Children from about eight, and the parents who buy for them, want a radio-controlled quadcopter that looks like a twin-fin fighter jet and can be flown in a living room. Beginners will fly it into walls and drop it on hard floors, so it must be light, must not meet a wall with its propellers first, and must fly on after a fall. It should stand on its own wheels and roll when pushed. It comes out of the box fully assembled.

It works with the range's 2.4 GHz hand controller. The cell is taken out and charged on the range's USB lead, which takes a 3.7 V lithium cell with a BT2.0 two-pole plug. EN 71-1 and EN IEC 62115 apply: the cell must not be reachable without a tool, and the fastener that shuts it in must stay with the toy.

The maker is a plastic toy factory with hand assembly. Its moulds may have one side action at most, and its benches have hand tools only.

| Target or limit | Value |
|---|---|
| Yearly volume | 100,000 |
| Room in the range's box | 380 × 280 × 100 mm |
| Flying mass, with cell | 80 g at most |
| Flight on one charge | 7 minutes |
| Mean electrical power in flight | 15 W at 3.7 V |
| Full lift at half charge | at least 1.15 times the weight |
| Fall onto a hard floor, flying afterwards | 1.5 m |
| Factory cost, without controller | 9 US dollars at most |

**Design reasoning**

**Lift from 15 watts**

Power is the tightest limit, so I start there. At 80 g each rotor carries 20 g, or 0.196 N. A propeller sweeping a radius of 28.8 mm has 26 cm² of disc, and ideal hover then takes 0.196^1.5 / √(2 × 1.2 × 0.0026) = 1.1 W, or 4.4 W for four. Real small propellers need about twice that. I expect the aircraft to come out lighter: the pieces add up to 67 g. For that I estimate 13,000 rpm and 1.4 mN m per rotor in hover, which is 1.9 W at the shaft. For the lift margin I carry 70 g.

Cost settles the motor type. A brushed motor needs one transistor and a diode; a brushless one needs six transistors, so 24 on the board where four will do. I take a bought coreless motor, 8 × 16 mm, which gives 0.58 mN m per ampere through 0.6 ohm.

Driving the propeller directly would need 1.4 / 0.58 = 2.4 A and lose 2.4² × 0.6 = 3.5 W in each winding. Four of them would burn 14 W before any lift. With a gear stage of 38 to 15 teeth, 1.2 A gives 1.2 × 0.58 × 2.53 = 1.76 mN m, leaving a fifth for friction, and the winding loses 0.9 W. The gear stage stays. At full thrust 1.8 A gives 2.6 mN m against the 2.2 needed at 16,400 rpm.

Hover runs at about 80 % duty, so the cell gives 4 × 1.2 × 0.8 plus a little for the board, about 3.9 A. Seven minutes of that is 0.46 Ah. I choose a 500 mAh pouch of 25 × 37 × 7.5 mm and 13.5 g.

**Four holes in a jet**

The rotors could sit in an X or in a plus. With the same spacing, an X puts the front centres 25 mm from the swept leading edge, and an opening of 32 mm radius breaks through it. In a plus, two openings lie on the centre line and one in each wing, and 11 mm of foam remains ahead of the wing openings. The centres are at 55 mm fore and aft and 52 mm to the sides, so neighbours are 76 mm apart. The front and rear hubs stand 4 mm higher, because the skin is higher along the middle than over the wings.

For the body I compare a moulded plastic shell with solid bead foam. Wings, centre and tail cover about 187 cm² once the openings are out. Two skins of 0.6 mm polypropylene weigh 187 × 2 × 0.06 × 0.9 = 20 g, without the nose. The whole airframe and both fins in EPP of 40 g per litre are about 250 cm³, so 10 g. The shell would use up the 80 g, and foam also takes a knock better. The airframe is one solid moulding in a two-part mould, parted at the nose's chine and the middle of the wing edge. The fins are moulded flat and glued into slots.

Foam can't hold gear centres to a tenth of a millimetre, so the drives sit on a hard frame: one PP moulding with a tray, four channel arms and the upper halves of four pods. Full thrust of 27 g bends a wing arm's root with only 0.265 × 36.6 = 9.7 N mm; crashes set the section. The walls are 0.9 mm. The arm is 7.8 mm wide and deepens from 6 mm near the pod to about 10 mm at the tray, where 1.2 mm ribs carry its moment across to the opposite arm. Four posts pass up through the foam, and a 0.75 mm PP cover screwed to them clamps the foam without glue.

**Inside a pod**

The motor stands shaft up, 8.0 mm inboard of the rotor. Three ribs in its seat grip the can, and a screwed cap traps it from below. Gear and pinion are moulded acetal, module 0.3. The tooth load is 2.2 / 5.7 = 0.39 N on a 1.9 mm face, about 2 MPa at the tooth's foot.

The propeller shaft runs in two flanged brass bushes whose outer faces are 7.4 mm apart. With 0.05 mm of play, the blade tip wanders 0.2 mm up or down. Lift pulls the shaft's head against the lower bush. At 400,000 shafts a year I have them headed from stainless wire and ground only on the journal, where turning would cut most of the metal away. The bushes are turned from bar.

The PP propellers press onto the last 1.5 mm of the shaft. Two turn each way, and one or two raised dots under blades and arms tell the hands apart.

**Cell, door and leads**

The cell lies in a PP bay under the frame, its middle 17.5 mm aft of the rotor cross to balance the nose. Its BT2.0 socket hangs on a pigtail, so both halves can be gripped outside the bay. The door is an ABS tray with two tongues at the rear and one M2 screw at the front. The screw passes through a tapped hole in the door and then hangs there by its 1.45 mm neck; it bites in a brass insert.

One board, 28 × 36 mm, carries radio, gyro, barometer and motor switches. A shunt in each motor's circuit lets the processor cut all four when one is blocked. The motor leads run up a duct in the pod cap and along the arm, under two hooks, where they lie more than 4 mm below the blades.

Three ABS legs with 12 mm PP wheels are glued into the foam. Only the lower cover and the leg need a side action; every other mould opens straight.

**Order on the bench**

Bushes, shafts and gears go into the frame first, then the motors with their pinions from below, then the caps. The board follows, the motor plugs go in, and the lower cover is screwed on. The foam drops over the posts, the top cover clamps it, and fins and legs are glued. Propellers follow, with a pin through each cap backing the shaft, and the cell and its door come last. A worn propeller pulls off by hand, so the finger guard above it must be removable. A motor change means taking off the top cover and foam, because its plug is in the tray.

**Against the brief**

Volume: moulding suits 100,000 a year, with one cap, gear, pinion and shaft serving all four pods; cavities, cycle times and bench hours are still to be worked out. Box: met fully assembled, at 330 × 210 × 77 mm on its wheels in 380 × 280 × 100 mm. Mass: 67 g without finger guards, to be worked out again with them. Power: 3.9 × 3.7 = 14.4 W at 67 g, to be tested; 70 g would take 14.4 × (70 / 67)^1.5 = 15.4 W, a miss, so the weight must be held to 69 g. Flight: 0.5 / 3.9 h = 7.7 minutes to an empty cell, or 7.2 at 70 g, a thin margin, to be tested. Lift at half charge: I estimate 22.6 g a rotor, 1.29 times the weight, but only about 1.2 at the front rotor, which carries more; to be tested. Fall: 0.07 × 9.81 × 1.5 = 1 J, to be tested, above all at the glued legs. Cost: not costed; brushed motors, the solid foam body and the repeated pod parts serve it.

Walls: met, since the airframe's edge lies at least 12 mm outside every propeller in plan. Controller and charging lead: the 2.4 GHz radio and the BT2.0 plug suit them; the link is to be tested. Cell access: the door needs a screwdriver and keeps its screw; the test to the standards is still to come. Standing: met, with the centre of mass 2 mm ahead of the rotor cross and the axles 120 mm ahead and 45 mm behind. Rolling: three free wheels, to be tested. Tooling: met, with one side action each in the lower cover and the leg. Bench: met if the board is bought with its chips soldered on, as the other soldering and all pressing, screwing and gluing is by hand.

One weak spot I can't accept: finger safety is missed. The foam is a bumper, not a finger guard, and beside the front opening the blades run about 5 mm above the skin. Before release every rotor opening needs finger guards above and below, and since 15 W lifts only 67 × (15 / 14.4)^(2/3) = 69 g, whatever they weigh beyond 2 g in all must be saved elsewhere. The spacing of their bars, their fixings and the thrust they cost have yet to be worked out. Mass, lift, power, flight time and cost, which leave them out so far, must then be worked out again. The model still lacks these finger guards and any saving to offset their weight.

The others stay open too. Near the hub the blades clear the arm's walls by only 0.5 mm at rest; how far a knock bends them must be worked out, and the walls lowered if they touch. The motor plugs carry 1.8 A of their 2 A. The motor cans may reach about 60 °C in hover, and the brushes wear; the pod caps' heat must be checked against EN IEC 62115. The stowed cell plug is held only by its leads; the bay needs a clip for it, which isn't in the model yet.

design.py (build123d, millimetres) builds the pieces and their assembly, and ends with product, the parts list, where each made piece names the folder of its shop programs. Its other words: bodies: what moves as one, the first standing still; joins: how the copies of a body hold; joints: a tree, each at 0 in the pose drawn; holds_by: the pair that keeps a setting, or hand, or load; lifted: off the floor for this move; flexible: thin and springy; couples: gears, screws, belts and cables; rolls: how it runs on the floor; cables: drawn only; order: each copy with the way it comes from, and how far; show: about six seconds of the product at work; along: threaded on before the wire is fixed; yearly: how many are made in a year; spec: the ratings, loads, sizes and flows of such a product; turn: leaves its place by turning; drives: what moves each axis; balances: it walks, flies, swims or balances. Part 1 of 2:

FILE: design.py
"""Foam jet quadcopter: one bead-foam airframe over a moulded cross frame with four geared rotors."""

import functools
import math
from bisect import bisect

from build123d import *

# The sizes are in the aircraft's own axes: z along the rotor shafts from the foot of the nose wheel, the nose toward -y.

# ---- Rotor cross
SIDE_ROTOR_X, END_ROTOR_Y = 52, 55
SIDE_HUB_Z, END_RISE = 43, 4  # top of the wing rotors' hubs; the front and rear ones stand higher
OPENING_R = 32
# name: bearing of its arm, arm's length, rise, turning sense (+1 anticlockwise from above), angle of the first blade
ROTORS = {
    "front": (-90, END_ROTOR_Y, END_RISE, 1, 58),
    "port": (0, SIDE_ROTOR_X, 0, -1, 105),
    "rear": (90, END_ROTOR_Y, END_RISE, 1, 116),
    "starboard": (180, SIDE_ROTOR_X, 0, -1, 40),
}

# ---- Airframe: heights of the wing plate's upper and lower skin, a row for each y and a column for each x
SKIN_X = (0, 14, 26, 38, 50, 70, 90, 112)
SKIN_Y = (-135, -110, -85, -60, -35, -10, 15, 40, 65, 90, 120)
UPPER_SKIN = (
    (45, 42.5, 38.5, 34.5, 32, 32, 32, 32),
    (45, 42.5, 38.5, 34.5, 32, 32, 32, 32),
    (45, 43, 39, 35.5, 33.5, 33, 33, 33),
    (42, 40.5, 38, 36, 35, 34, 34, 34),
    (44.5, 43.5, 41, 38.5, 36.5, 35, 34.5, 34.5),
    (46, 44, 41.5, 39, 37, 36, 36, 36),
    (46, 44, 41, 38.5, 37, 38, 39, 39.5),
    (44, 42, 39.5, 38, 37.5, 39.5, 42, 43),
    (38, 37.5, 37.5, 38, 38, 40, 42, 43),
    (36.5, 36.5, 37, 38, 38.5, 38.5, 38.5, 38.5),
    (36.5, 36.5, 37, 38, 38.5, 38.5, 38.5, 38.5),
)
LOWER_SKIN = (  # inboard of the edges
    (33, 32, 29.5, 27.5, 26.5, 26.5, 26.5, 26.5),
    (31, 30, 27.5, 26.5, 26.5, 26.5, 26.5, 26.5),
    (29, 28.5, 27.5, 27, 27, 27, 27, 27),
    (29, 28.5, 28, 28, 27.5, 27, 27, 27),
    (32, 31, 30, 29, 28, 27.5, 28, 29),
    (32, 32, 31.5, 31, 30, 29.5, 30, 30.5),
    (32, 32, 32, 32, 32, 33, 34.5, 35),
    (33, 33, 33, 33, 33, 35.5, 38, 39),
    (33, 33, 33, 33.5, 34, 36, 38, 39),
    (32.5, 32.5, 33, 34, 34.5, 34.5, 34.5, 34.5),
    (32.5, 32.5, 33, 34, 34.5, 34.5, 34.5, 34.5),
)
# Half the plan, from intake shelf to tail: x, y, corner radius, and how far the upper and lower bevel of the next edge reach in
PLAN = (
    (11, -130, 0, 3, 3),
    (25, -116, 14, 2.5, 2.5),
    (38.5, -108.5, 4, 2, 2.5),
    (42.5, -84, 30, 2, 2.5),
    (42.5, -67, 1, 3, 0.8),
    (105, -11, 9, 2, 0.8),
    (105, 42, 7, 1.5, 0.8),
    (93, 52, 7, 1.5, 0.8),
    (44, 45.5, 1, 0.8, 0.8),
    (44, 72, 1, 0.8, 0.8),
    (79, 93, 2, 0.8, 0.8),
    (79, 104, 3, 0.8, 0.8),
    (58, 114, 4, 0.8, 0.8),
    (40, 107, 4, 0.8, 0.8),
    (22, 96, 6, 0.8, 0.8),
)
BELLY_Z = 26
BELLY = ((16, -96), (33, -82), (37, -58), (37, 20), (42, 30), (42, 78), (36, 86), (18, 93))
CHEEK, CHEEK_Z = ((15.5, 18.5), (30, 18.5), (36, 30), (36, 38), (15.5, 38)), 22.5  # the belly is deeper at the four corners of the cell's bay
RAIL_X, RAIL = 32.5, ((-108.5, 2.2, 25.2), (-105, 2.6, 24), (-96, 3, 23.3), (-88, 3, 23.3))  # the lip under each intake
STRAKE_X, STRAKE = 35.5, ((-96, 2, 24.5), (-92, 2.3, 24), (-80, 2.5, 23.8), (-68, 2.4, 24.3), (-58, 2.2, 25.5))  # the second lip, behind and outside it
CHINE_Z = 38.5
# y, half width, top, bottom
FUSELAGE = ((-217, 0.6, 39.1, 37.9), (-216.5, 1.7, 39.8, 36.6), (-214.5, 3.4, 41, 34.7), (-209, 5.9, 42.5, 32.5), (-199, 8.1, 44.5, 30.5),
            (-185, 10.4, 46.7, 28), (-163, 13.5, 50, 24), (-135, 16, 51, 20.5), (-110, 16.5, 51, 19), (-78, 16, 50, 21))
CANOPY_SILL_Z = 44
CANOPY = ((-164, 11.4, 51.9), (-159, 11.4, 52.7), (-152, 11.5, 56.5), (-140, 12.3, 61.5), (-125, 13.2, 63), (-110, 13.6, 60.7), (-98, 13.4, 58), (-80, 12.6, 54))
CANOPY_STEP = 0.6  # the glazing stands proud of its frame
CANOPY_FRONT, CANOPY_REAR = (-159.5, -156), (-100, -114)  # y of its ends, on the centre line and at the sills
KEELS = (((-191, 3.5, 27.6), (-183, 3.6, 26.7), (-174, 3.7, 25.5)), ((-176, 4.1, 24.7), (-150, 4.5, 20.5), (-140, 4.5, 19.3)))  # two steps: y, half width, bottom
FAIRING = ((-150, 3, 22), (-146, 5, 19), (-139, 6, 15), (-131, 6, 13), (-126.5, 5.5, 13))  # ahead of the nose wheel
FIN_X, BOOM_Z = 41, 41.5
BOOM_Y, BOOM_HALF, BOOM_RAMP = (20, 97), 6, 6  # the ridge under each fin, and the ramp on its inner side
BOOM_KEEL_Y = (24, 76)  # where it reaches down to the belly
EXHAUST_R, EXHAUST_Z, EXHAUST_Y = 7.8, 34.3, (82, 99)
LIP = {"front": 2.5, "port": 1.2, "rear": 0.8, "starboard": 1.2}  # rounding of each opening's rim
FOAM_DRAFT = 2
FOAM_DENSITY = 0.04  # g/cm3, of the EPP from which airframe and fins are moulded solid
VAULT, VAULT_Z = (11.5, 18.5), 38  # half sizes and ceiling of the room over the board's parts
NOZZLE_MARKS, MARK_R, PIP_W, PIP_H = ((40, -45), (92, -5), (71, 101)), 1.6, 0.7, 0.3  # rings of pips that the mould's steam nozzles leave
GROOVE_W, NOSE_GROOVE_W, GROOVE_DEPTH = 1.5, 1.9, 0.8
WING_LINES = (
    ((29, -62), (45, -54.5), (57, -45), (97.5, -8), (97.5, 39), (90, 46.5), (49.5, 41)),
    ((48, -29), (54, -38), (57, -45), (59.5, -48)),
    ((59, 30), (97.5, 33)),
    ((76, 19), (97.5, 21.5)),
    ((81, 45.3), (85, 20)),
    ((29.5, -34), (36, -27)),
    ((17.5, -79), (18, -96), (18, -113), (18, -125)),
    ((18, -96), (22, -93.8), (26, -91.5), (27, -82), (31.5, -79.5), (43.5, -75)),
    ((31.5, -79.5), (27.5, -69)),
    ((22, -93.8), (26.3, -101.5), (26, -108.5)),
    ((26, -91.5), (32.5, -99), (32, -105)),
    ((18, -113), (26, -108.5), (32, -105), (41, -101)),
)
NOSE_LINES = (
    ((0, -165.3), (10.3, -165.3), (8.4, -186.5), (4.4, -192.5), (0, -188)),
    ((0, -171), (4.4, -177.3), (0, -182.5)),
)

# ---- Fin: y and height above the boom
FIN_T, FIN_TIP_T, FIN_BEVEL, FIN_CORNER = 5.5, 4.7, 1, 3
FIN = ((37.5, 0), (51.5, 45.5), (71, 45.5), (93, 0))
FIN_TAB_Y, FIN_TAB_DEPTH = (52, 80), 6
FIN_LINES = (((41.5, 1.5), (54, 41.5), (69, 41.5), (88.5, 1.5)), ((61, 41.5), (68, 14.5), (82.2, 14.5)))
GLUE_GAP = 0.05

# ---- Landing gear
WHEEL_R, WHEEL_W, WHEEL_HUB_W, AXLE_D, AXLE_PLAY = 6, 2.4, 3.2, 1.5, 0.2
NOSE_WHEEL_Y, MAIN_WHEEL_X, MAIN_WHEEL_Y = -120, 40, 45
LEG_H = 11  # axle to the foam
FORK_GAP, FORK_T, FORK_R, AXLE_L = 3.5, 1.35, 2.6, 6
LEG_FOOT, LEG_FOOT_H = (-3.5, 9), 4.2  # the block above the fork, along y
LEG_TAB, LEG_TAB_H = (1.4, 10), 6
NOSE_AXLE_Z, MAIN_AXLE_Z = WHEEL_R, BELLY_Z - LEG_H
SIT = math.degrees(math.atan2(MAIN_AXLE_Z - NOSE_AXLE_Z, MAIN_WHEEL_Y - NOSE_WHEEL_Y))  # it stands nose up
LEGS = {"nose": (0, NOSE_WHEEL_Y, NOSE_AXLE_Z), "port": (MAIN_WHEEL_X, MAIN_WHEEL_Y, MAIN_AXLE_Z), "starboard": (-MAIN_WHEEL_X, MAIN_WHEEL_Y, MAIN_AXLE_Z)}

# ---- Frame
DRAFT, WALL, FRAME_WALL = 1, 0.8, 0.9
TRAY_X, TRAY_Y = 15.4, 19.4  # half sizes at the rim
RIM_Z = 36.5  # top of the tray, of the wing arms and of their pods
POST_X, POST_Y, POST_D, POST_Z = 16.3, 15, 3.9, 42.6
ARM_W, ARM_RAMP = 7.8, (1.2, 10.5)  # the front and rear arms climb between these distances from the tray
# Two hooks reach across each arm's channel from opposite walls and keep the motor's leads down, 4 mm or more under the blades
HOOKS, HOOK_W, HOOK_T, HOOK_Z = ((-22.8, 1), (-26.2, -1)), 1.4, 0.8, -9.5  # x from the rotor and side; HOOK_Z is the underside
HOOK_ROOT, HOOK_TIP = 2.4, -1.1  # across the channel
FOAM_PLAY, FOAM_SQUEEZE = 0.3, 0.3  # round the frame, and between its rim and the top cover
GUSSET_Z, GUSSET_END = 26.1, 21  # the arm's walls deepen toward the tray from this far inboard of the rotor
CROSS_RIB_T, CROSS_RIB_Z = 1.2, 30.8  # the walls of opposite arms run on across the tray's floor as ribs, under the board
WINDOW_X, WINDOW_Y = (4.4, 11.2), (4.4, 12.5)  # one in each corner of the floor, for the power switch, the pigtail and air
LOWER_SCREW_X = 16.7  # in the posts' feet, for the lower cover
PEG_X, PEG_D = 9, 1.6  # locate the lower cover

# ---- Screws but for the four on top
SCREW_D, SCREW_L, SCREW_PILOT, SCREW_CLEAR, BOSS_D = 1.4, 4, 1.1, 1.6, 3
TOP_SCREW_D, TOP_SCREW_L, TOP_SCREW_PILOT, TOP_SCREW_HEAD = 1.7, 6, 1.35, 5.4
DOOR_SCREW_D, DOOR_SCREW_L, DOOR_SCREW_THREAD, DOOR_SCREW_NECK, DOOR_SCREW_HEAD = 2, 8, 3.2, 1.45, (3.5, 1.3)  # a captive M2 screw
INSERT_D, INSERT_L = 3, 3  # its brass M2 insert

# ---- Drive pod: x outward along the arm from the rotor's axis, z from the top of the propeller's hub
MODULE, PINION_TEETH, GEAR_TEETH, PROFILE_SHIFT, BACKLASH = 0.3, 15, 38, 0.2, 0.07
ADDENDUM, DEDENDUM = 1.1, 1.35  # long teeth stay in mesh with the centres 0.1 off either way
MOTOR_AMPS = 1.8  # at full thrust
MOTOR_X = -(MODULE * (PINION_TEETH + GEAR_TEETH) / 2 + 0.05)
MOTOR_D, MOTOR_L, MOTOR_SHAFT_D, MOTOR_SHAFT_L = 8, 16, 1, 4.3  # an 816 coreless motor
CUP_R, CUP_LOBE_R, BARREL_D = 7.7, 6.2, 10.2
POD_RIM, POD_FLOOR, POD_SEAM = RIM_Z - SIDE_HUB_Z, -9.9, -12.5
MOTOR_Z = POD_FLOOR - 1  # its front face, against the floor
SLEEVE_Z, MOTOR_GRIP, TUBE_D, TUBE_Z = -14.7, 2.7, 4.6, -16.5  # the motor's seat and the bushes' tube
CAP_Z, CAP_BOSS_Z, CAP_FOOT_Z = -16.4, -19.5, -30.7
EAR_X, EAR_D, TAB_X, TAB_T, POD_BOSS_Z = 9.2, 4, -19.4, 1, -9
DUCT_X, DUCT_HALF = (-15, -13.2), 1.3  # the way of the leads and the cooling air beside the motor
PLUG_HOLE = (-16.9, -13.3, -2.35, 2.35)  # in the arm's floor: the motor's plug passes through
CRUSH, VENT_D = 0.1, 1.8  # how far three ribs of the motor's seat stand into the can; holes under its brushes
BUSH_D, BUSH_BORE, BUSH_L, BUSH_FLANGE_D, BUSH_FLANGE_T = 2.8, 1.55, 2, 3.6, 0.4
BUSH_LEAD, BUSH_SEAT = (0.12, 0.3), BUSH_L + 0.2
SHAFT_D, GEAR_SEAT_D, SHAFT_END_D, SHAFT_HEAD_D, SHAFT_HEAD_T, SHAFT_TOP = 1.5, 1.2, 1, 2.6, 0.7, -2.2
ANVIL_D = 2  # a hole in the cap, through which a pin backs the shaft's head while the propeller goes on
END_FLOAT = 0.3
GEAR_Z = POD_FLOOR + BUSH_FLANGE_T  # its hub lies on the upper bush
SHAFT_Z = TUBE_Z - BUSH_FLANGE_T - END_FLOAT  # the thrust face of its head
GEAR_W, GEAR_LIFT, GEAR_HUB_D, GEAR_WEB = 1.9, 0.4, 3.2, 0.9
GEAR_RIM_D, PINION_L = MODULE * GEAR_TEETH - 2.7, 2.9
PRESS, PLUG_GRIP = 0.08, 0.03  # across a knurled shaft, bush or pin in plastic, and across a plug

# ---- Propeller
HUB_D, HUB_H = 4.4, 7.1
# x along the blade; y and z of the leading edge, y and z of the trailing edge
BLADE = ((1.2, 1.4, -1.3, -1.2, -2.6), (9.5, 2.4, -1.3, -7.4, -5.7), (27, 2.2, -1.2, -5.8, -4.3), (28.1, 1.7, -1.4, -5.3, -4.1), (28.5, 0.6, -1.8, -4.3, -3.7))
BLADE_T, BLADE_EDGE_T, CAMBER = 0.8, 0.6, 0.04
# The hub grips only the shaft's tip, so it goes on and off with about 20 N, a fifth of what the gear holds
HUB_GRIP, HUB_GRIP_L, HUB_GUIDE = 0.03, 1.5, 0.04  # interference, its length, and the play below it
# Dots under the blades and under the arm tell which hand goes where: one for anticlockwise, two for clockwise
DOTS, DOT_D, DOT_H, DOT_PITCH, BLADE_DOT_X, ARM_DOT_X = {1: 1, -1: 2}, 1.2, 0.3, 2.2, 12, -29.5

# ---- Top cover
COVER_T, HORN_R = 0.75, 0.5
COVER = ((24.5, -34.5), (29, -21.5), (28.5, 22), (28.5, 37.5))
COVER_CUT = {"front": 35.5, "port": 34.5, "rear": 32, "starboard": 34.5}
CURL_FROM, CURL_REAR, CURL_FRONT = 25, 0.017, 0.003  # the horns lift off beyond the screws
COVER_SEAT_Z, COVER_SEAT_D = 45.1, 5.6

# ---- Lower cover, door and cell
BAY_X, BAY_Y, BAY_Z = 15, (-23, 37.8), 16
SKID, SKID_D, SKID_Z = (19.2, 12), 3, 15
SKID_WEB_Z, SKID_BRACE = 18.5, 45  # a web and a slanted brace tie each skid to the bay
DOOR_T, DOOR_RIM_Z, DOOR_PLAY, DOOR_END_PLAY = 1, 22, 0.25, 0.45  # the door is a tray whose walls stand inside the bay
TONGUE_L, TONGUE_Z, DOOR_SWING = 2.5, 19.4, 7  # its side walls run on through the bay's rear wall, and it swings shut about them
DOOR_SCREW_Y, DOOR_SCREW_Z, INSERT_BOSS_D = -19.1, 17.3, 5.8  # the screw's head lies flush in a well
KEEPER_T, DOOR_SCREW_PITCH = 1.3, 0.4  # the well's floor is tapped M2: the screw is turned through it once and then hangs in it by its neck
DISH_D, DISH_FLOOR_D, DISH_DEPTH = 9.4, 5.6, 2.2  # the power button ends in a finger dish, 1.3 inside the door's face
STEM_GUIDE_D, STEM_GUIDE_Z, STEM_PLAY = 5.3, 20, 0.3  # a tube keeps side knocks and the leads off its stem
DOOR_VENTS_AT, DOOR_VENT, LAMP_HOLE_D = (7.5, -10), (7, 1.2), 2.4  # ahead of the cell
CELL, CELL_Y, CELL_ROOM = (25, 37, 7.5), 17.5, 39  # a 752535 pouch with its protection circuit, and the length between its stops
CELL_STOP_X, CELL_STOP_Z, CELL_STOP_T = (3, 12.6), 19, 1.2
CELL_PAD, CELL_PAD_T = (16, 28), 1  # foam in the door, squeezed by 30 %, presses the cell against the roof

# ---- Flight board
BOARD, BOARD_T, BOARD_Z, BOARD_CORNER = (28, 36), 0.8, 31.3, 1.5
BOARD_SCREW_X, BOARD_SCREW_Y = 11.5, 15.6
SWITCH_AT, SWITCH_BODY, SWITCH_H, SWITCH_STEM_D, SWITCH_TRAVEL = (-7.6, -9.5), (6, 3.6), 14, 3.4, 0.25
LAMP_AT, BAROMETER_AT, AERIAL_AT = (0, -8.8), (5.7, 11), (-12.3, 5)
PAD, PAD_T, PAD_WINDOW, PAD_CORNER = (6, 5.4), 2, (3.4, 2.8), 0.8
MOTOR_SOCKET, MOTOR_SOCKET_SET = (5.5, 4.25, 3.5), 0.3  # Molex PicoBlade 53048, 1.25 mm pitch; its mouth stands back from the edge
CELL_SOCKET, CELL_PITCH = (5.9, 4.5, 6), 2
CELL_PLUG_GRIP = 5.5  # what stands out of the socket
# The socket hangs on a pigtail, so that it lifts out of the bay with the cell and both halves can be gripped. Stowed, the leads lie in one loop.
LEAD_D, LEAD_BEND = 1.4, 4.25
PIGTAIL_AT, CELL_SOCKET_AT = (9.2, SWITCH_AT[1] + LEAD_BEND), (-5, SWITCH_AT[1] - LEAD_BEND, 22.15)


def blend(stations, values, at):
    """A smooth curve through the values that never overshoots them."""
    rates = [(b - a) / (t - s) for a, b, s, t in zip(values, values[1:], stations, stations[1:])]
    slopes = [rates[0], *(2 * p * q / (p + q) if p * q > 0 else 0 for p, q in zip(rates, rates[1:])), rates[-1]]
    k = min(max(bisect(stations, at) - 1, 0), len(rates) - 1)
    step = stations[k + 1] - stations[k]
    t = min(max((at - stations[k]) / step, 0), 1)
    return (1 - t) ** 2 * ((1 + 2 * t) * values[k] + t * step * slopes[k]) + t * t * ((3 - 2 * t) * values[k + 1] + (t - 1) * step * slopes[k + 1])


def steps(start, end, count):
    return [start + (end - start) * k / count for k in range(count + 1)]


def row_at(rows, y):
    stations, *columns = zip(*rows)
    return [blend(stations, column, y) for column in columns]


def skin(table, x, y):
    half = [blend(SKIN_Y, column, y) for column in zip(*table)]
    return blend([-s for s in SKIN_X[:0:-1]] + list(SKIN_X), half[:0:-1] + half, x)


def upper(x, y):
    return skin(UPPER_SKIN, x, y)


def lower(x, y):
    return skin(LOWER_SKIN, x, y)


def waist(x, y):
    """Height of the airframe's parting line."""
    return (upper(x, y) + lower(x, y)) / 2


def slab(top, bottom, xs, ys):
    """The solid between two skins, each a function of x and y."""
    sections = []
    for y in ys:
        above, below = ([Vector(x, y, height(x, y)) for x in xs] for height in (top, bottom))
        curves = [Edge.make_spline(points, parameters=xs) for points in (above, below)]
        sections.append(Wire([curves[0], Edge.make_line(above[-1], below[-1]), curves[1], Edge.make_line(below[0], above[0])]))
    return Solid.make_loft(sections)


def both_sides(half):
    return [*half, *((-x, *rest) for x, *rest in reversed(half) if x)]


def flat_face(points, z=0):
    return Face(Wire.make_polygon([(x, y, z) for x, y in points]))


def stack(*levels):
    """A solid with flat sides through polygons: (z, points) from below to above."""
    return Solid.make_loft([flat_face(points, z).outer_wire() for z, points in levels], ruled=True)


def inset(points, by):
    """An anticlockwise polygon with each edge moved inward, by one size or by a size for each edge."""
    by, out = by if isinstance(by, list) else [by] * len(points), []
    for k, p in enumerate(points):
        a, b = (Vector(*p) - Vector(*points[k - 1])).normalized(), (Vector(*points[(k + 1) % len(points)]) - Vector(*p)).normalized()
        turn = a.cross(b).Z
        shift = (b * by[k - 1] - a * by[k]) / turn if abs(turn) > 1e-6 else Vector(-a.Y, a.X) * by[k]
        out.append((p[0] + shift.X, p[1] + shift.Y))
    return out


def oblong(x0, x1, y0, y1):
    return [(x0, y0), (x1, y0), (x1, y1), (x0, y1)]


def lean(height, angle=DRAFT):
    return height * math.tan(math.radians(angle))


def plan_wire(corners, radii, height):
    """A rounded polygon laid on a skin."""
    runs, edges = [], []
    for k, (corner, radius) in enumerate(zip(corners, radii)):
        c = Vector(*corner)
        a, b = (Vector(*corners[k - 1]) - c).normalized(), (Vector(*corners[(k + 1) % len(corners)]) - c).normalized()
        reach = radius / math.tan(math.radians(a.get_angle(b)) / 2)
        arc = Edge.make_tangent_arc(c + a * reach, -a, c + b * reach) if radius else None
        runs.append([arc @ t for t in steps(0, 1, 4)] if radius else [c])
    for run, after in zip(runs, runs[1:] + runs[:1]):
        for points in (run, [run[-1] + (after[0] - run[-1]) * t for t in steps(0, 1, 6)]):
            if len(points) > 1:
                edges.append(Edge.make_spline([Vector(p.X, p.Y, height(p.X, p.Y)) for p in points], parameters=list(range(len(points)))))
    return Wire(edges)


def lines_sketch(lines, width=GROOVE_W):
    """Panel lines, as flat strips with round ends."""
    with BuildSketch() as strips:
        for line in lines:
            for a, b in zip(line, line[1:]):
                a, b = Vector(*a), Vector(*b)
                with Locations((a + b) / 2):
                    SlotCenterToCenter((b - a).length, width, rotation=math.degrees(math.atan2(b.Y - a.Y, b.X - a.X)))
    return strips.sketch


def lines_prism(half_lines, width=GROOVE_W):
    lines = [*half_lines, *([(-x, y) for x, y in line] for line in half_lines)]
    return [Solid.extrude(face.moved(Pos(0, 0, BELLY_Z)), (0, 0, 50)) for face in lines_sketch(lines, width).faces()]


def arch(y, half, base, crown, fullness, slope=0.0):
    """Half a section across the fuselage, from side to side over the crown. Fullness 2 is an ellipse; it leans in by the slope."""
    points = []
    for angle in steps(0, math.pi, 12):
        reach = (abs(math.cos(angle)) ** fullness + abs(math.sin(angle)) ** fullness) ** (-1 / fullness)
        rise = reach * math.sin(angle)
        points.append(Vector(half * reach * math.cos(angle) * (1 - slope * rise), y, base + (crown - base) * rise))
    return Edge.make_spline(points, parameters=list(range(13)))


def fuselage(drop=0.0):
    tip, tail = FUSELAGE[0][0], FUSELAGE[-1][0]
    sections = []
    for t in steps(0, 1, 30):
        y = tip + (tail - tip) * t**1.7
        half, top, bottom = row_at(FUSELAGE, y)
        sections.append(Wire([arch(y, half, CHINE_Z - drop, top - drop, 2.7, 0.14), arch(y, half, CHINE_Z - drop, bottom - drop, 2.1, 0.2)]))
    return Solid.make_loft(sections)


def blister(rows, base, fullness=2.0, slope=0.06):
    """A smooth bulge on the fuselage, through rows of y, half width and crown."""
    sections = []
    for y in steps(rows[0][0], rows[-1][0], 16):
        half, crown = row_at(rows, y)
        bow = arch(y, half, base, crown, fullness, slope)
        sections.append(Wire([bow, Edge.make_line(bow @ 1, bow @ 0)]))
    return Solid.make_loft(sections)


def rotor_centre(name):
    bearing, length = ROTORS[name][:2]
    return Vector(length, 0).rotate(Axis.Z, bearing)


def opening(name):
    """A rotor's opening: narrowest at the parting line, with a rounded rim that is fullest toward the centre body."""
    centre, bearing = rotor_centre(name), ROTORS[name][0]
    rings = [[] for _ in range(6)]
    for angle in steps(0, 360, 24)[:-1]:
        way = Vector(1, 0).rotate(Axis.Z, bearing + angle)
        lip = 0.5 + (LIP[name] - 0.5) * math.sin(math.radians(angle / 2)) ** 2
        at = lambda out: centre + way * (OPENING_R + out)
        top = lambda out: upper(at(out).X, at(out).Y)
        middle = waist(at(0).X, at(0).Y)
        wall = lean(top(0) - lip - middle, FOAM_DRAFT)
        profile = ((lean(middle - 10, FOAM_DRAFT), 10), (0, middle), (wall, top(0) - lip), (wall + 0.35 * lip, top(0.35 * lip) - 0.35 * lip),
                   (wall + 1.3 * lip, top(1.3 * lip) + 0.25), (wall + 1.3 * lip + 1, 70))
        for ring, (out, z) in zip(rings, profile):
            ring.append(at(out) + Vector(0, 0, z))
    return Solid.make_loft([Wire([Edge.make_spline(ring, periodic=True, parameters=list(range(25)))]) for ring in rings], ruled=True)


def nozzle_marks():
    pips = [Vector(*mark) + Vector(MARK_R, 0).rotate(Axis.Z, angle) for mark in both_sides(NOZZLE_MARKS) for angle in range(0, 360, 60)]
    return [Solid.make_box(PIP_W, PIP_W, 1 + PIP_H, Plane((p.X - PIP_W / 2, p.Y - PIP_W / 2, upper(p.X, p.Y) - 1))) for p in pips]


def wing_plate():
    """Intake shelves, wings, centre body and tailplanes: one cambered plate with bevelled edges and panel lines."""
    corners, radii = both_sides([row[:2] for row in PLAN]), [row[2] for row in (*PLAN, *PLAN[::-1])]
    over, under = ([row[k] for row in (*PLAN, *PLAN[-2::-1], PLAN[0])] for k in (3, 4))
    thick = lambda x, y: upper(x, y) - lower(x, y)
    levels = ((under, lambda x, y: 20), (under, lambda x, y: lower(x, y) - 0.25), (0, lambda x, y: lower(x, y) + 0.16 * thick(x, y)),
              (0, lambda x, y: upper(x, y) - 0.2 * thick(x, y)), (over, lambda x, y: upper(x, y) + 0.25), (over, lambda x, y: 55))
    xs, ys = steps(-SKIN_X[-1], SKIN_X[-1], 32), steps(SKIN_Y[0], SKIN_Y[-1], 30)
    groove_room = slab(lambda x, y: upper(x, y) + 2, lambda x, y: upper(x, y) - GROOVE_DEPTH, xs, ys)
    with BuildPart() as plate:
        add(slab(upper, lower, xs, ys))
        add(Solid.make_loft([plan_wire(inset(corners, by), radii, height) for by, height in levels], ruled=True), mode=Mode.INTERSECT)
        add([(prism & groove_room).solid() for prism in lines_prism(WING_LINES)], mode=Mode.SUBTRACT)
        add(nozzle_marks())
    return plate.part


def nose():
    """Fuselage with its panel lines, canopy, keel and the fairing and seat of the nose leg."""
    _, y, z = LEGS["nose"]
    seat = oblong(-5, 5, y + LEG_FOOT[0] - 6, y + LEG_FOOT[1] + 2)
    frame_rows = [(at, half - CANOPY_STEP, crown - CANOPY_STEP) for at, half, crown in CANOPY]
    reach = max(row[1] for row in CANOPY) + 1
    with BuildPart() as glazing:
        with BuildSketch(Plane.XY.offset(CHINE_Z)):
            with BuildLine():
                front, rear = (ThreePointArc((-reach, sill), (0, middle), (reach, sill)) for middle, sill in (CANOPY_FRONT, CANOPY_REAR))
                Line(front @ 0, rear @ 0)
                Line(front @ 1, rear @ 1)
            make_face()
        extrude(amount=30, dir=(0, 0, 1))
        add(blister(CANOPY, CANOPY_SILL_Z), mode=Mode.INTERSECT)
    with BuildPart() as body:
        add(fuselage())
        core = fuselage(GROOVE_DEPTH)
        for prism in lines_prism(NOSE_LINES, NOSE_GROOVE_W):
            add((prism - core).solids().sort_by(Axis.Z)[-1], mode=Mode.SUBTRACT)
        add(blister(frame_rows, CANOPY_SILL_Z - 0.3))
        add(glazing.part)
        for k, keel in enumerate(KEELS):
            add(blister(keel, CHINE_Z - 2 + k, 4))
        add(blister(FAIRING, CHINE_Z - 8, 3))
        add(stack((z + LEG_H, inset(seat, 0.7)), (z + LEG_H + 10, seat)))
    return body.part


def fin_slots(more=0.0):
    half = FIN_T / 2 + GLUE_GAP + more
    slots = [oblong(x - half, x + half, FIN_TAB_Y[0] - GLUE_GAP - more, FIN_TAB_Y[1] + GLUE_GAP + more) for x in (FIN_X, -FIN_X)]
    return [stack((BOOM_Z - FIN_TAB_DEPTH - 0.3 - more, slot), (BOOM_Z + 1, inset(slot, -0.1))) for slot in slots]


def post_places():
    return [(sx * POST_X, sy * POST_Y) for sx in (1, -1) for sy in (1, -1)]


def frame_pockets():
    """The recess in the belly for the tray, the board's parts, the arms and the posts."""
    play, foot, ceiling, pockets = FOAM_PLAY, BELLY_Z - 0.5, RIM_Z - FOAM_SQUEEZE, []
    tray = oblong(-TRAY_X - play, TRAY_X + play, -TRAY_Y - play, TRAY_Y + play)
    pockets.append(stack((foot, inset(tray, -lean(RIM_Z - foot))), (ceiling, tray)))
    vault = oblong(-VAULT[0], VAULT[0], -VAULT[1], VAULT[1])
    pockets.append(stack((ceiling - 1, vault), (VAULT_Z, inset(vault, 0.2))))
    for bearing, _, rise, *_ in ROTORS.values():
        root = arm_root(bearing)
        stations = ((root - 3, 0), (root + ARM_RAMP[0], 0), (root + ARM_RAMP[1], rise))
        half = ARM_W / 2 + play
        sections = [Wire.make_polygon([(u, -half - 0.3, foot), (u, half + 0.3, foot), (u, half, RIM_Z + up), (u, -half, RIM_Z + up)]) for u, up in stations]
        pockets.append(Solid.make_loft(sections, ruled=True).rotate(Axis.Z, bearing))
    for x, y in post_places():
        middle, r = waist(x, y), POST_D / 2 + 0.15
        pockets.append(Solid.make_cone(r + 0.25, r, middle - foot, Plane((x, y, foot))).fuse(Solid.make_cone(r, r + 0.2, 9, Plane((x, y, middle)))))
    return pockets


def arm_root(bearing):
    return TRAY_Y if bearing % 180 else TRAY_X


def leg_tab(z0, z1, more=0.0):
    middle = sum(LEG_FOOT) / 2
    outline = oblong(-LEG_TAB[0] / 2 - more, LEG_TAB[0] / 2 + more, middle - LEG_TAB[1] / 2 - more, middle + LEG_TAB[1] / 2 + more)
    return stack((z0, inset(outline, lean(z0 - LEG_H))), (z1, inset(outline, lean(z1 - LEG_H))))


def leg_slot(name):
    return leg_tab(LEG_H - 1, LEG_H + LEG_TAB_H + 0.3, GLUE_GAP).moved(Pos(LEGS[name]))


@functools.cache
def hull():
    """The outside of the airframe, before the openings."""
    belly = both_sides(BELLY)
    ridge = oblong(FIN_X - BOOM_HALF, FIN_X + BOOM_HALF, *BOOM_Y)
    middle = waist(FIN_X, sum(BOOM_Y) / 2)
    boom = stack((middle, inset(ridge, [-2, -1.7, -3, -BOOM_RAMP])), (BOOM_Z - 1.5, inset(ridge, [-1.5, -1.5, -1.5, -1.7])), (BOOM_Z, ridge))
    keel = oblong(FIN_X - BOOM_HALF, FIN_X + BOOM_HALF + 1.7, *BOOM_KEEL_Y)
    boom = boom.fuse(stack((BELLY_Z, inset(keel, 0.5)), (middle, keel)))
    cheek = stack((CHEEK_Z, inset(CHEEK, [0.2, 1, 3, 3, 0.2])), (BELLY_Z + 1, CHEEK))
    cheeks = [cheek, cheek.mirror(Plane.XZ)]
    rail = blister(RAIL, BELLY_Z + 5, 4).moved(Pos(RAIL_X, 0))
    strake = blister(STRAKE, BELLY_Z + 4, 4).moved(Pos(STRAKE_X, 0))
    with BuildPart() as body:
        add(wing_plate())
        add(stack((BELLY_Z, inset(belly, 1.2)), (BELLY_Z + 1.5, inset(belly, 0.3)), (middle - 1, belly)))
        add([side for part in (boom, rail, strake, *cheeks) for side in (part, part.mirror(Plane.YZ))])
        add(nose())
        with BuildSketch(Plane.XY.offset(EXHAUST_Z)) as exhaust:
            Polygon((0, EXHAUST_Y[0]), (EXHAUST_R - 0.5, EXHAUST_Y[0]), (EXHAUST_R, EXHAUST_Y[1]), (0, EXHAUST_Y[1]), align=None)
            fillet(exhaust.vertices().sort_by(Axis.X)[-1], 2)
        revolve(axis=Axis((0, 0, EXHAUST_Z), (0, 1, 0)))
    return body.part


@functools.cache
def make_airframe():
    """One solid moulding from nose to tail."""
    with BuildPart() as airframe:
        add(hull())
        add([opening(name) for name in ROTORS], mode=Mode.SUBTRACT)
        for pocket in frame_pockets():
            add(pocket, mode=Mode.SUBTRACT)
        add([*fin_slots(), *(leg_slot(name) for name in LEGS)], mode=Mode.SUBTRACT)
    return airframe.part


@functools.cache
def make_fin():
    """Lies flat: x is the aircraft's y, y its height above the boom."""
    taper = math.degrees(math.atan2((FIN_T - FIN_TIP_T) / 2, FIN[1][1]))
    flank = Plane.XY.offset(FIN_T / 2).rotated((-taper, 0, 0))
    with BuildPart() as fin:
        with BuildSketch() as outline:
            Polygon(*FIN[::-1], align=None)
            fillet(outline.vertices().group_by(Axis.Y)[-1], FIN_CORNER)
        extrude(amount=FIN_T)
        split(bisect_by=flank, keep=Keep.BOTTOM)
        fillet([edge for edge in fin.faces().sort_by(Axis.Z)[-1].edges() if edge.center().Y > 1], FIN_BEVEL)
        with BuildSketch():
            Polygon(*oblong(*FIN_TAB_Y, -FIN_TAB_DEPTH, 0), align=None)
        extrude(amount=FIN_T / 2)
        chamfer([edge for edge in fin.edges().group_by(Axis.Y)[0] if edge.center().Z > 0.1], 0.8)
        with BuildSketch(flank.offset(-GROOVE_DEPTH)):
            add(lines_sketch(FIN_LINES, 1.2))
        extrude(amount=2 * GROOVE_DEPTH, mode=Mode.SUBTRACT)
        mirror(about=Plane.XY)
    return fin.part


def cone(x, y, z0, z1, d, widest, angle=DRAFT):
    """A drafted round from z0 up to z1 that is d across at its widest end, "top" or "foot"."""
    radii = (d / 2 - lean(z1 - z0, angle), d / 2)
    return Solid.make_cone(*(radii if widest == "top" else radii[::-1]), z1 - z0, Plane((x, y, z0)))


def bore(x, y, z0, z1, d):
    return Solid.make_cylinder(d / 2, z1 - z0, Plane((x, y, z0)))


def lead_in(x, y, z, d, into, size=0.3):
    """The chamfer at the mouth of a hole that runs from z up (+1) or down (-1)."""
    return Solid.make_cone(d / 2 + size, d / 2 - 0.1, size + 0.1, Plane((x, y, z), z_dir=(0, 0, into)))


def pilot(x, y, z, depth, d=SCREW_PILOT):
    """A screw's drafted pilot hole with its lead-in; a negative depth runs down."""
    hole = cone(x, y, *sorted((z, z + depth)), d + lean(abs(depth), 0.6), "foot" if depth > 0 else "top", 0.6)
    return hole.fuse(lead_in(x, y, z, d, math.copysign(1, depth), 0.2))


def tub(x0, x1, y0, y1, z0, z1, corner, widest="top", angle=DRAFT):
    """A drafted block with round corners, of the given size at its widest end."""
    rims = []
    for z in (z0, z1):
        less = lean(z1 - z if widest == "top" else z - z0, angle)
        face = flat_face(oblong(x0 + less, x1 - less, y0 + less, y1 - less), z)
        rims.append(face.fillet_2d(corner - less, face.vertices()).outer_wire())
    return Solid.make_loft(rims, ruled=True)


def egg(r, lobe_r, z0, z1):
    """The pod's outline round the rotor's shaft and the motor, drafted from z1 down."""
    rims = []
    for z in (z0, z1):
        big, small = r - lean(z1 - z), lobe_r - lean(z1 - z)
        touch = math.acos((big - small) / MOTOR_X)
        a, b = ([Vector(x + radius * math.cos(touch), side * radius * math.sin(touch), z) for side in (1, -1)] for x, radius in ((0, big), (MOTOR_X, small)))
        rims.append(Wire([Edge.make_three_point_arc(a[1], (big, 0, z), a[0]), Edge.make_line(a[0], b[0]),
                          Edge.make_three_point_arc(b[0], (MOTOR_X - small, 0, z), b[1]), Edge.make_line(b[1], a[1])]))
    return Solid.make_loft(rims, ruled=True)


def beam(stations, half, widest="top"):
    """A drafted bar along x through stations of x, foot and top."""
    sections = []
    for x, z0, z1 in stations:
        below, above = (half - lean(z1 - z0), half) if widest == "top" else (half + lean(z1 - z0), half)
        sections.append(Wire.make_polygon([(x, -below, z0), (x, below, z0), (x, above, z1), (x, -above, z1)]))
    return Solid.make_loft(sections, ruled=True)


def pod_place(name):
    bearing, length, rise = ROTORS[name][:3]
    return Rot(0, 0, bearing) * Pos(length, 0, SIDE_HUB_Z + rise)


def arm_stations(name, start, end, foot, top):
    """Along an arm in its pod's coordinates: level in the tray's wall, then the ramp, then level again."""
    bearing, length, rise = ROTORS[name][:3]
    root = arm_root(bearing) - length
    ramp = ((root + ARM_RAMP[0], -rise), (root + ARM_RAMP[1], 0)) if rise else ()
    return [(x, foot + up, top + up) for x, up in ((root + start, -rise), *ramp, (end, 0))]


def pod_rooms(name):
    """The gear's cup and the arm's open channel, in the pod's coordinates."""
    cup = egg(CUP_R - FRAME_WALL, CUP_LOBE_R - 1.8, POD_FLOOR, POD_RIM + 1)
    channel = beam(arm_stations(name, -FRAME_WALL - 0.7, DUCT_X[1] + 0.2, POD_SEAM + FRAME_WALL, POD_RIM + 1), ARM_W / 2 - FRAME_WALL)
    end_wall = Plane((DUCT_X[1], 0, POD_SEAM), z_dir=(1, 0, -lean(1)))
    return [cup, channel.split(end_wall, Keep.BOTTOM)]


def tray_room():
    x, y = (half - FRAME_WALL + lean(POST_Z + 1 - RIM_Z) for half in (TRAY_X, TRAY_Y))
    return tub(-x, x, -y, y, BELLY_Z + FRAME_WALL, POST_Z + 1, 1.5)


def cross_ribs():
    """They take each arm's moment straight across to the opposite one."""
    x, y = TRAY_X - FRAME_WALL / 2, TRAY_Y - FRAME_WALL / 2
    spans = [sorted((side * (ARM_W / 2 - CROSS_RIB_T), side * ARM_W / 2)) for side in (1, -1)]
    ribs = [*(oblong(*span, -y, y) for span in spans), *(oblong(-x, x, *span) for span in spans)]
    return [stack((BELLY_Z + 0.5, inset(rib, -lean(CROSS_RIB_Z - BELLY_Z, 0.6))), (CROSS_RIB_Z, rib)) for rib in ribs]


def window(sx, sy, z0, z1):
    return tub(*sorted(sx * x for x in WINDOW_X), *sorted(sy * y for y in WINDOW_Y), z0, z1, 1)


def arm_drop(name, x):
    """How far the arm at x lies under its level at the pod."""
    bearing, length, rise = ROTORS[name][:3]
    start, end = (arm_root(bearing) - length + along for along in ARM_RAMP)
    return rise * min(max((end - x) / (end - start), 0), 1)


def hook_windows():
    """Under each hook, through the arm's floor."""
    spans = [oblong(x - HOOK_W / 2 - 0.15, x + HOOK_W / 2 + 0.15, *sorted((side * (HOOK_TIP - 0.15), side * HOOK_ROOT))) for x, side in HOOKS]
    return [stack((POD_SEAM - 2, inset(span, -lean(HOOK_Z - POD_SEAM + 2))), (HOOK_Z, span)) for span in spans]


def dot(x, y, z):
    """A raised dot under a face at z."""
    return Solid.make_cone(DOT_D / 2 + 0.1, DOT_D / 2 - 0.2, DOT_H + 0.35, Plane((x, y, z + 0.35), z_dir=(0, 0, -1)))


def lower_screws():
    return [(math.copysign(LOWER_SCREW_X, x), y) for x, y in post_places()]


def board_screws():
    return [(sx * BOARD_SCREW_X, sy * BOARD_SCREW_Y) for sx in (1, -1) for sy in (1, -1)]


def motor_seat():
    """A drafted bore with three ribs that the can crushes, so that it can't turn."""
    rib, foot = 0.5, MOTOR_Z - MOTOR_GRIP
    with BuildPart() as seat:
        add(cone(MOTOR_X, 0, SLEEVE_Z, MOTOR_Z, MOTOR_D + 0.2, "foot", 0.6))
        with Locations((MOTOR_X, 0)), PolarLocations(MOTOR_D / 2 - CRUSH + rib, 3, 60):
            add(turned([(0, foot - 0.8), (0.1, foot - 0.8), (rib, foot), (rib, MOTOR_Z), (0, MOTOR_Z)]), mode=Mode.SUBTRACT)
    return seat.part


def arm_and_pod(name):
    """One arm with the upper half of its pod, in the pod's coordinates."""
    rise, sense = ROTORS[name][2:4]
    walls = arm_stations(name, -0.6, -GUSSET_END, POD_SEAM, POD_RIM)
    deepest = GUSSET_Z - SIDE_HUB_Z - rise
    walls = [(x, deepest + (POD_SEAM - deepest) * (x - walls[0][0]) / (-GUSSET_END - walls[0][0]), top) for x, _, top in walls]
    with BuildPart() as pod:
        add(beam([*walls, (MOTOR_X - 2, POD_SEAM, POD_RIM)], ARM_W / 2))
        add(beam(arm_stations(name, -2, -GUSSET_END, POD_SEAM - 10, POD_SEAM), ARM_W / 2 - FRAME_WALL - 0.3, "foot"), mode=Mode.SUBTRACT)
        add(egg(CUP_R, CUP_LOBE_R, POD_SEAM, POD_RIM))
        add(cone(EAR_X, 0, POD_SEAM, POD_BOSS_Z, EAR_D + 0.1, "top"))
        add(cone(0, 0, POD_SEAM, MOTOR_Z, 2 * (CUP_R - FRAME_WALL - 0.1), "foot"), mode=Mode.SUBTRACT)
        add(cone(MOTOR_X, 0, SLEEVE_Z, MOTOR_Z + 0.5, MOTOR_D + 2.1, "top"))
        add(cone(0, 0, TUBE_Z, MOTOR_Z + 0.5, TUBE_D, "top"))
        add(beam([(MOTOR_X / 2 - 0.5, SLEEVE_Z, MOTOR_Z + 0.5), (-1, SLEEVE_Z, MOTOR_Z + 0.5)], 1.9))
        add(pod_rooms(name), mode=Mode.SUBTRACT)
        add(cone(TAB_X, 0, POD_SEAM + 0.5, POD_BOSS_Z, BOSS_D, "foot"))
        for x, side in HOOKS:
            across = sorted((side * HOOK_TIP, side * (ARM_W - FRAME_WALL) / 2))
            add(tub(x - HOOK_W / 2, x + HOOK_W / 2, *across, POD_SEAM + FRAME_WALL / 2 - arm_drop(name, x), HOOK_Z + HOOK_T, 0.3, "foot", 0.6))
        add(hook_windows(), mode=Mode.SUBTRACT)
        add([dot(x, 0, POD_SEAM - arm_drop(name, x)) for x in (ARM_DOT_X - k * DOT_PITCH for k in range(DOTS[sense]))])
        add(motor_seat(), mode=Mode.SUBTRACT)
        add(cone(MOTOR_X, 0, MOTOR_Z, POD_FLOOR, MODULE * (PINION_TEETH + 4) + 0.2, "foot", 2), mode=Mode.SUBTRACT)
        add(cone(0, 0, TUBE_Z, POD_FLOOR, SHAFT_D + 0.9, "foot", 2), mode=Mode.SUBTRACT)
        for z, into in ((TUBE_Z, 1), (POD_FLOOR, -1)):
            add([bore(0, 0, *sorted((z, z + into * BUSH_SEAT)), BUSH_D - PRESS), lead_in(0, 0, z, BUSH_D - PRESS, into, 0.15)], mode=Mode.SUBTRACT)
        add([pilot(x, 0, POD_SEAM, POD_BOSS_Z - POD_SEAM) for x in (EAR_X, TAB_X)], mode=Mode.SUBTRACT)
        add(tub(*PLUG_HOLE, POD_SEAM, POD_SEAM + FRAME_WALL, 0.4), mode=Mode.SUBTRACT)
    return pod.part


@functools.cache
def make_frame():
    """The open, ribbed tray for the board, four channel arms with their pods, and four posts that pass up through the foam."""
    with BuildPart() as frame:
        add(tub(-TRAY_X, TRAY_X, -TRAY_Y, TRAY_Y, BELLY_Z, RIM_Z, 2.5))
        for x, y in post_places():
            add([cone(x, y, BELLY_Z, RIM_Z, POST_D, "top", 0.6), cone(x, y, RIM_Z, POST_Z, POST_D, "foot")])
        chamfer(frame.edges().group_by(Axis.Z)[-1], 0.3)
        add(tray_room(), mode=Mode.SUBTRACT)
        for name in ROTORS:
            add(pod_rooms(name)[1].moved(pod_place(name)), mode=Mode.SUBTRACT)
            add(arm_and_pod(name).moved(pod_place(name)))
        for rib in cross_ribs():
            add(rib)
        for x, y in board_screws():
            add(cone(x, y, BELLY_Z + 0.5, BOARD_Z, BOSS_D, "foot"))
            add(pilot(x, y, BOARD_Z, BELLY_Z - BOARD_Z), mode=Mode.SUBTRACT)
        add([pilot(x, y, POST_Z, -5.8, TOP_SCREW_PILOT) for x, y in post_places()], mode=Mode.SUBTRACT)
        add([pilot(x, y, BELLY_Z, 9.5) for x, y in lower_screws()], mode=Mode.SUBTRACT)
        add([window(sx, sy, BELLY_Z, BELLY_Z + FRAME_WALL) for sx in (1, -1) for sy in (1, -1)], mode=Mode.SUBTRACT)
        add(bore(*LAMP_AT, BELLY_Z, BELLY_Z + FRAME_WALL, LAMP_HOLE_D), mode=Mode.SUBTRACT)
        add([bore(x, 0, BELLY_Z, BELLY_Z + FRAME_WALL, PEG_D + 0.2) for x in (PEG_X, -PEG_X)], mode=Mode.SUBTRACT)
    return frame.part


def cap_rooms():
    motor_foot, floor = MOTOR_Z - MOTOR_L, CAP_FOOT_Z + WALL
    return [egg(CUP_R - 0.1 - WALL, CUP_LOBE_R - WALL, CAP_Z + WALL, POD_SEAM), cone(0, 0, CAP_BOSS_Z + WALL, POD_SEAM, TUBE_D + 1, "top"),
            cone(MOTOR_X, 0, motor_foot, POD_SEAM, BARREL_D - 2 * WALL, "top", 0.9), cone(MOTOR_X, 0, floor, motor_foot, MOTOR_D - 1.4, "top"),
            tub(DUCT_X[0], MOTOR_X, -DUCT_HALF, DUCT_HALF, floor, POD_SEAM, 0.8, angle=0.6)]


@functools.cache
def make_pod_cap():
    """Closes a pod from below: it traps the motor and centres its foot, shields the shaft's head and leads the wires up to the arm."""
    motor_foot = MOTOR_Z - MOTOR_L
    with BuildPart() as cap:
        add(egg(CUP_R - 0.1, CUP_LOBE_R, CAP_Z, POD_SEAM))
        add(cone(0, 0, CAP_BOSS_Z, POD_SEAM, TUBE_D + 1 + 2 * WALL, "top"))
        add([cone(MOTOR_X, 0, motor_foot - WALL, POD_SEAM, BARREL_D, "top", 0.9), cone(MOTOR_X, 0, CAP_FOOT_Z, motor_foot, MOTOR_D + 0.3, "top")])
        add(tub(DUCT_X[0] - WALL, MOTOR_X, -DUCT_HALF - WALL, DUCT_HALF + WALL, CAP_FOOT_Z, POD_SEAM, 1.6, angle=0.6))
        add(cone(EAR_X, 0, POD_SEAM - TAB_T, POD_SEAM, EAR_D, "top"))
        add(tub(TAB_X - 1.9, DUCT_X[1] + 0.5, -2.9, 2.9, POD_SEAM - TAB_T, POD_SEAM, 1.8))
        for room in cap_rooms():
            add(room, mode=Mode.SUBTRACT)
        add([bore(x, 0, POD_SEAM - TAB_T, POD_SEAM, SCREW_CLEAR) for x in (EAR_X, TAB_X)], mode=Mode.SUBTRACT)
        add(bore(0, 0, CAP_BOSS_Z, CAP_BOSS_Z + WALL, ANVIL_D), mode=Mode.SUBTRACT)
        with Locations((MOTOR_X, 0, CAP_FOOT_Z)), PolarLocations(2.1, 3):
            Cylinder(VENT_D / 2, 2 * WALL, mode=Mode.SUBTRACT)
    return cap.part


def gear_face(teeth, shift):
    """Involute teeth of 20 degrees, the first one on +x."""
    pitch, pressure = MODULE * teeth / 2, math.radians(20)
    base, tip, root = pitch * math.cos(pressure), pitch + MODULE * (ADDENDUM + shift), pitch - MODULE * (DEDENDUM - shift)
    involute = lambda angle: math.tan(angle) - angle
    at_pitch = (MODULE * (math.pi / 2 + 2 * shift * math.tan(pressure)) - BACKLASH / 2) / (2 * pitch)
    half = lambda r: at_pitch + involute(pressure) - involute(math.acos(min(base / r, 1)))
    polar = lambda r, angle: Vector(r * math.cos(angle), r * math.sin(angle))
    step, edges = 2 * math.pi / teeth, []
    for middle in (k * step for k in range(teeth)):
        up, down = ([polar(r, middle + side * half(r)) for r in steps(root, tip, 3)] for side in (-1, 1))
        edges += [Edge.make_spline(up), Edge.make_three_point_arc(up[-1], polar(tip, middle), down[-1]), Edge.make_spline(down[::-1]),
                  Edge.make_three_point_arc(down[0], polar(root, middle + step / 2), polar(root, middle + step - half(root)))]
    return Face(Wire(edges))


@functools.cache
def make_gear():
    with BuildPart() as gear:
        extrude(gear_face(GEAR_TEETH, -PROFILE_SHIFT).moved(Pos(0, 0, GEAR_LIFT)), GEAR_W, dir=(0, 0, 1))
        add(cone(0, 0, GEAR_LIFT + GEAR_WEB, GEAR_LIFT + GEAR_W, GEAR_RIM_D, "top"), mode=Mode.SUBTRACT)
        add(bore(0, 0, 0, -HUB_H - GEAR_Z, GEAR_HUB_D))
        with PolarLocations((GEAR_RIM_D + GEAR_HUB_D) / 4, 4, 45):  # lightening holes
            Cylinder(0.9, 10, mode=Mode.SUBTRACT)
        add([bore(0, 0, 0, -HUB_H - GEAR_Z, GEAR_SEAT_D - PRESS), lead_in(0, 0, 0, GEAR_SEAT_D - PRESS, 1, 0.05)], mode=Mode.SUBTRACT)
    return gear.part

@functools.cache
def make_pinion():
    with BuildPart() as pinion:
        extrude(gear_face(PINION_TEETH, PROFILE_SHIFT), PINION_L, dir=(0, 0, 1))
        add([bore(0, 0, 0, PINION_L, MOTOR_SHAFT_D - PRESS), lead_in(0, 0, 0, MOTOR_SHAFT_D - PRESS, 1, 0.2)], mode=Mode.SUBTRACT)
    return pinion.part


def turned(profile):
    """A profile of radius and z, revolved about z."""
    with BuildPart() as piece:
        with BuildSketch(Plane.XZ):
            Polygon(*profile, align=None)
        revolve(axis=Axis.Z)
    return piece.part


def shaft_profile():
    """From the head's thrust face at z = 0. The gear passes freely over the thin end, and is pressed onto its own knurl down to a square shoulder."""
    head, journal, seat, end = SHAFT_HEAD_D / 2, SHAFT_D / 2, GEAR_SEAT_D / 2, SHAFT_END_D / 2
    shoulder, hub, top = GEAR_Z - SHAFT_Z, -HUB_H - SHAFT_Z, SHAFT_TOP - SHAFT_Z
    return [(0, -SHAFT_HEAD_T), (head - 0.2, -SHAFT_HEAD_T), (head, 0.2 - SHAFT_HEAD_T), (head, 0), (journal, 0), (journal, shoulder), (seat, shoulder),
            (seat, hub - 0.1), (end, hub + 0.2), (end, top - 0.3), (end - 0.15, top), (0, top)]


@functools.cache
def make_shaft():
    return turned(shaft_profile())


@functools.cache
def make_bush():
    """The flange's seat is at z = 0."""
    inner, outer, flange = BUSH_BORE / 2, BUSH_D / 2, BUSH_FLANGE_D / 2
    return turned([(inner, -BUSH_L), (outer - BUSH_LEAD[0], -BUSH_L), (outer, BUSH_LEAD[1] - BUSH_L), (outer, 0), (flange, 0), (flange, BUSH_FLANGE_T), (inner, BUSH_FLANGE_T)])


def camber_line(row, sense, up=0.0, bulge=0.0, past=0.0):
    """Leading edge, crown and trailing edge of a blade's section."""
    x, y0, z0, y1, z1 = row
    lead, trail = Vector(x, sense * y0, z0 + up), Vector(x, sense * y1, z1 + up)
    chord = trail - lead
    crown = (lead + trail) / 2 + Vector(0, 0, CAMBER * chord.length + bulge)
    return lead - chord.normalized() * past, crown, trail + chord.normalized() * past


def propeller(sense):
    """Three blades on a hub whose top is at z = 0; sense +1 turns anticlockwise seen from above."""
    sections = []
    for row in BLADE:
        back, face = (camber_line(row, sense, side * BLADE_EDGE_T / 2, side * (BLADE_T - BLADE_EDGE_T) / 2) for side in (1, -1))
        sections.append(Wire([Edge.make_three_point_arc(*back), Edge.make_line(back[2], face[2]), Edge.make_three_point_arc(*face[::-1]), Edge.make_line(face[0], back[0])]))
    dotted = [[x, *(blend((BLADE[1][0], BLADE[2][0]), ends, x) for ends in zip(BLADE[1][1:], BLADE[2][1:]))] for x in (BLADE_DOT_X + k * DOT_PITCH for k in range(DOTS[sense]))]
    blade = Solid.make_loft(sections, ruled=True).fuse(*(dot(*camber_line(row, sense, -BLADE_T / 2)[1]) for row in dotted))
    tight, guide, grip_z = (SHAFT_END_D - HUB_GRIP) / 2, (SHAFT_END_D + HUB_GUIDE) / 2, SHAFT_TOP - 0.3 - HUB_GRIP_L
    with BuildPart() as prop:
        add(cone(0, 0, -HUB_H, 0, HUB_D + 0.1, "foot", 0.6))
        fillet(prop.edges().sort_by(Axis.Z)[-1], 0.4)
        with PolarLocations(0, 3):
            add(blade)
        add(turned([(0, -HUB_H), (guide + 0.3, -HUB_H), (guide, 0.3 - HUB_H), (guide, grip_z - 0.2), (tight, grip_z), (tight, SHAFT_TOP + 0.4), (0, SHAFT_TOP + 0.4)]), mode=Mode.SUBTRACT)
        add(cone(0, 0, -0.8, 0, 2.2, "top", 5), mode=Mode.SUBTRACT)
    return prop.part


@functools.cache
def make_propeller_a():
    return propeller(1)


@functools.cache
def make_propeller_b():
    return propeller(-1)


def cover_skin(x, y):
    """The cover's underside: it lies on the foam, and its horns curl up."""
    beyond = max((abs(x) + abs(y)) / math.sqrt(2) - CURL_FROM, 0)
    return upper(x, y) + (CURL_REAR if y > 0 else CURL_FRONT) * beyond**2


def cover_layer(low, high):
    return slab(lambda x, y: cover_skin(x, y) + high, lambda x, y: cover_skin(x, y) + low, steps(-36, 36, 18), steps(-40, 44, 21))


@functools.cache
def make_top_cover():
    with BuildPart() as cover:
        with BuildSketch(Plane.XY.offset(RIM_Z)) as outline:
            Polygon(*both_sides(COVER), align=None)
            for name, radius in COVER_CUT.items():
                with Locations(rotor_centre(name)):
                    Circle(radius, mode=Mode.SUBTRACT)
            fillet([corner for corner in outline.vertices() if abs(corner.Y) > CURL_FROM], HORN_R)
        extrude(amount=20)
        add(cover_layer(0, COVER_T), mode=Mode.INTERSECT)
        above = cover_layer(COVER_T / 2, 5)
        for x, y in post_places():
            add(bore(x, y, POST_Z, COVER_SEAT_Z, COVER_SEAT_D) & above)
            add(bore(x, y, POST_Z, COVER_SEAT_Z - 0.5, POST_D))
            add(bore(x, y, POST_Z, COVER_SEAT_Z, TOP_SCREW_D + 0.2), mode=Mode.SUBTRACT)
    return cover.part


def door_slots(y1):
    """Through the bay's rear corners, for the door's tongues."""
    outer, y0 = BAY_X - WALL - 0.1, BAY_Y[1] - 2.2
    spans = [oblong(*sorted((side * (outer - DOOR_T - 0.35), side * outer)), y0, y1) for side in (1, -1)]
    return [stack((TONGUE_Z - 0.1, span), (DOOR_RIM_Z + 0.35, span)) for span in spans]


def cell_stop(side):
    """A wall ahead of the cell with a ramp that leads it in; it joins the bay's side above the door."""
    face, top, ramp = CELL_Y - CELL_ROOM / 2, BELLY_Z - 0.3, 1.5
    span = lambda outer, less=0.0: oblong(*sorted((side * CELL_STOP_X[0], side * outer)), face - CELL_STOP_T, face - less)
    wall = stack((CELL_STOP_Z, inset(span(CELL_STOP_X[1], 0.5), 0.08)), (CELL_STOP_Z + ramp, inset(span(CELL_STOP_X[1]), 0.06)), (top, span(CELL_STOP_X[1])))
    tie = inset(span(BAY_X - 0.2), 0.1)
    return wall.fuse(stack((DOOR_RIM_Z + 0.4, inset(tie, 0.04)), (top, tie)))


@functools.cache
def make_lower_cover():
    """The cell's bay, open below, with four ears under the frame's posts."""
    roof, inner = BELLY_Z - WALL, BAY_X - WALL
    with BuildPart() as cover:
        add(tub(-BAY_X, BAY_X, *BAY_Y, BAY_Z, BELLY_Z, 2.2, angle=0.6))
        with BuildSketch(Plane.XY.offset(roof)):
            for y in (POST_Y, -POST_Y):
                with Locations((0, y)):
                    SlotCenterToCenter(2 * LOWER_SCREW_X, 4.8)
            with Locations((0, SKID[1])):
                SlotCenterToCenter(2 * SKID[0], SKID_D + 1)
        extrude(amount=WALL)
        add([cone(x, SKID[1], SKID_Z, roof, SKID_D + 0.2, "top") for x in (SKID[0], -SKID[0])])
        add(tub(-SKID[0], SKID[0], SKID[1] - 0.5, SKID[1] + 0.5, SKID_WEB_Z, roof + 0.3, 0.3, angle=0.6))
        reach = (SKID[0] - BAY_X + 2 * WALL) / math.cos(math.radians(SKID_BRACE))
        brace = tub(-reach, 0, -0.5, 0.5, SKID_WEB_Z, BELLY_Z, 0.3, angle=0.6).moved(Pos(*SKID) * Rot(0, 0, SKID_BRACE))
        add([brace, brace.mirror(Plane.YZ)])
        add(tub(-inner, inner, BAY_Y[0] + WALL, BAY_Y[1] - WALL, BAY_Z, roof, 1.1, "foot", 0.6), mode=Mode.SUBTRACT)
        add(cone(0, DOOR_SCREW_Y, DOOR_RIM_Z, roof + 0.5, INSERT_BOSS_D, "top", 0.6))
        add(tub(-INSERT_BOSS_D / 2 + 0.3, INSERT_BOSS_D / 2 - 0.3, BAY_Y[0] + 0.4, DOOR_SCREW_Y, DOOR_RIM_Z, roof + 0.5, 0.3, angle=0.6))
        add(cone(*SWITCH_AT, STEM_GUIDE_Z, roof + 0.5, STEM_GUIDE_D, "top", 0.6))
        add([cell_stop(side) for side in (1, -1)])
        add([cone(x, 0, BELLY_Z, BELLY_Z + WALL, PEG_D, "foot", 5) for x in (PEG_X, -PEG_X)])
        add([window(sx, sy, roof, BELLY_Z) for sx, sy in ((1, -1), (1, 1), (-1, 1))], mode=Mode.SUBTRACT)
        add([cone(*SWITCH_AT, STEM_GUIDE_Z, BELLY_Z, SWITCH_STEM_D + STEM_PLAY, "top", 0.6), lead_in(*SWITCH_AT, BELLY_Z, SWITCH_STEM_D + STEM_PLAY, -1)], mode=Mode.SUBTRACT)
        add([bore(0, DOOR_SCREW_Y, DOOR_RIM_Z, BELLY_Z, INSERT_D), lead_in(0, DOOR_SCREW_Y, DOOR_RIM_Z, INSERT_D, 1, 0.2)], mode=Mode.SUBTRACT)
        add([bore(*LAMP_AT, roof, BELLY_Z, LAMP_HOLE_D), *(bore(x, y, roof, BELLY_Z, SCREW_CLEAR) for x, y in lower_screws())], mode=Mode.SUBTRACT)
        add(door_slots(BAY_Y[1] + 1), mode=Mode.SUBTRACT)
    return cover.part


DOOR_X, DOOR_Y = BAY_X - WALL - DOOR_PLAY, (BAY_Y[0] + WALL + DOOR_PLAY, BAY_Y[1] - WALL - DOOR_END_PLAY)


def door_room():
    """The inside of the door's tray, open to the rear."""
    half = DOOR_X - DOOR_T
    return tub(-half, half, DOOR_Y[0] + DOOR_T, DOOR_Y[1] + 2 * TONGUE_L, BAY_Z + DOOR_T, DOOR_RIM_Z, 0.5, angle=0.6)


def door_hollows():
    """The finger dish and the well of the screw's head."""
    dish = Solid.make_cone(DISH_D / 2, DISH_FLOOR_D / 2, DISH_DEPTH, Plane((*SWITCH_AT, BAY_Z)))
    return [dish, bore(0, DOOR_SCREW_Y, BAY_Z, DOOR_SCREW_Z, DOOR_SCREW_HEAD[0] + 0.3)]
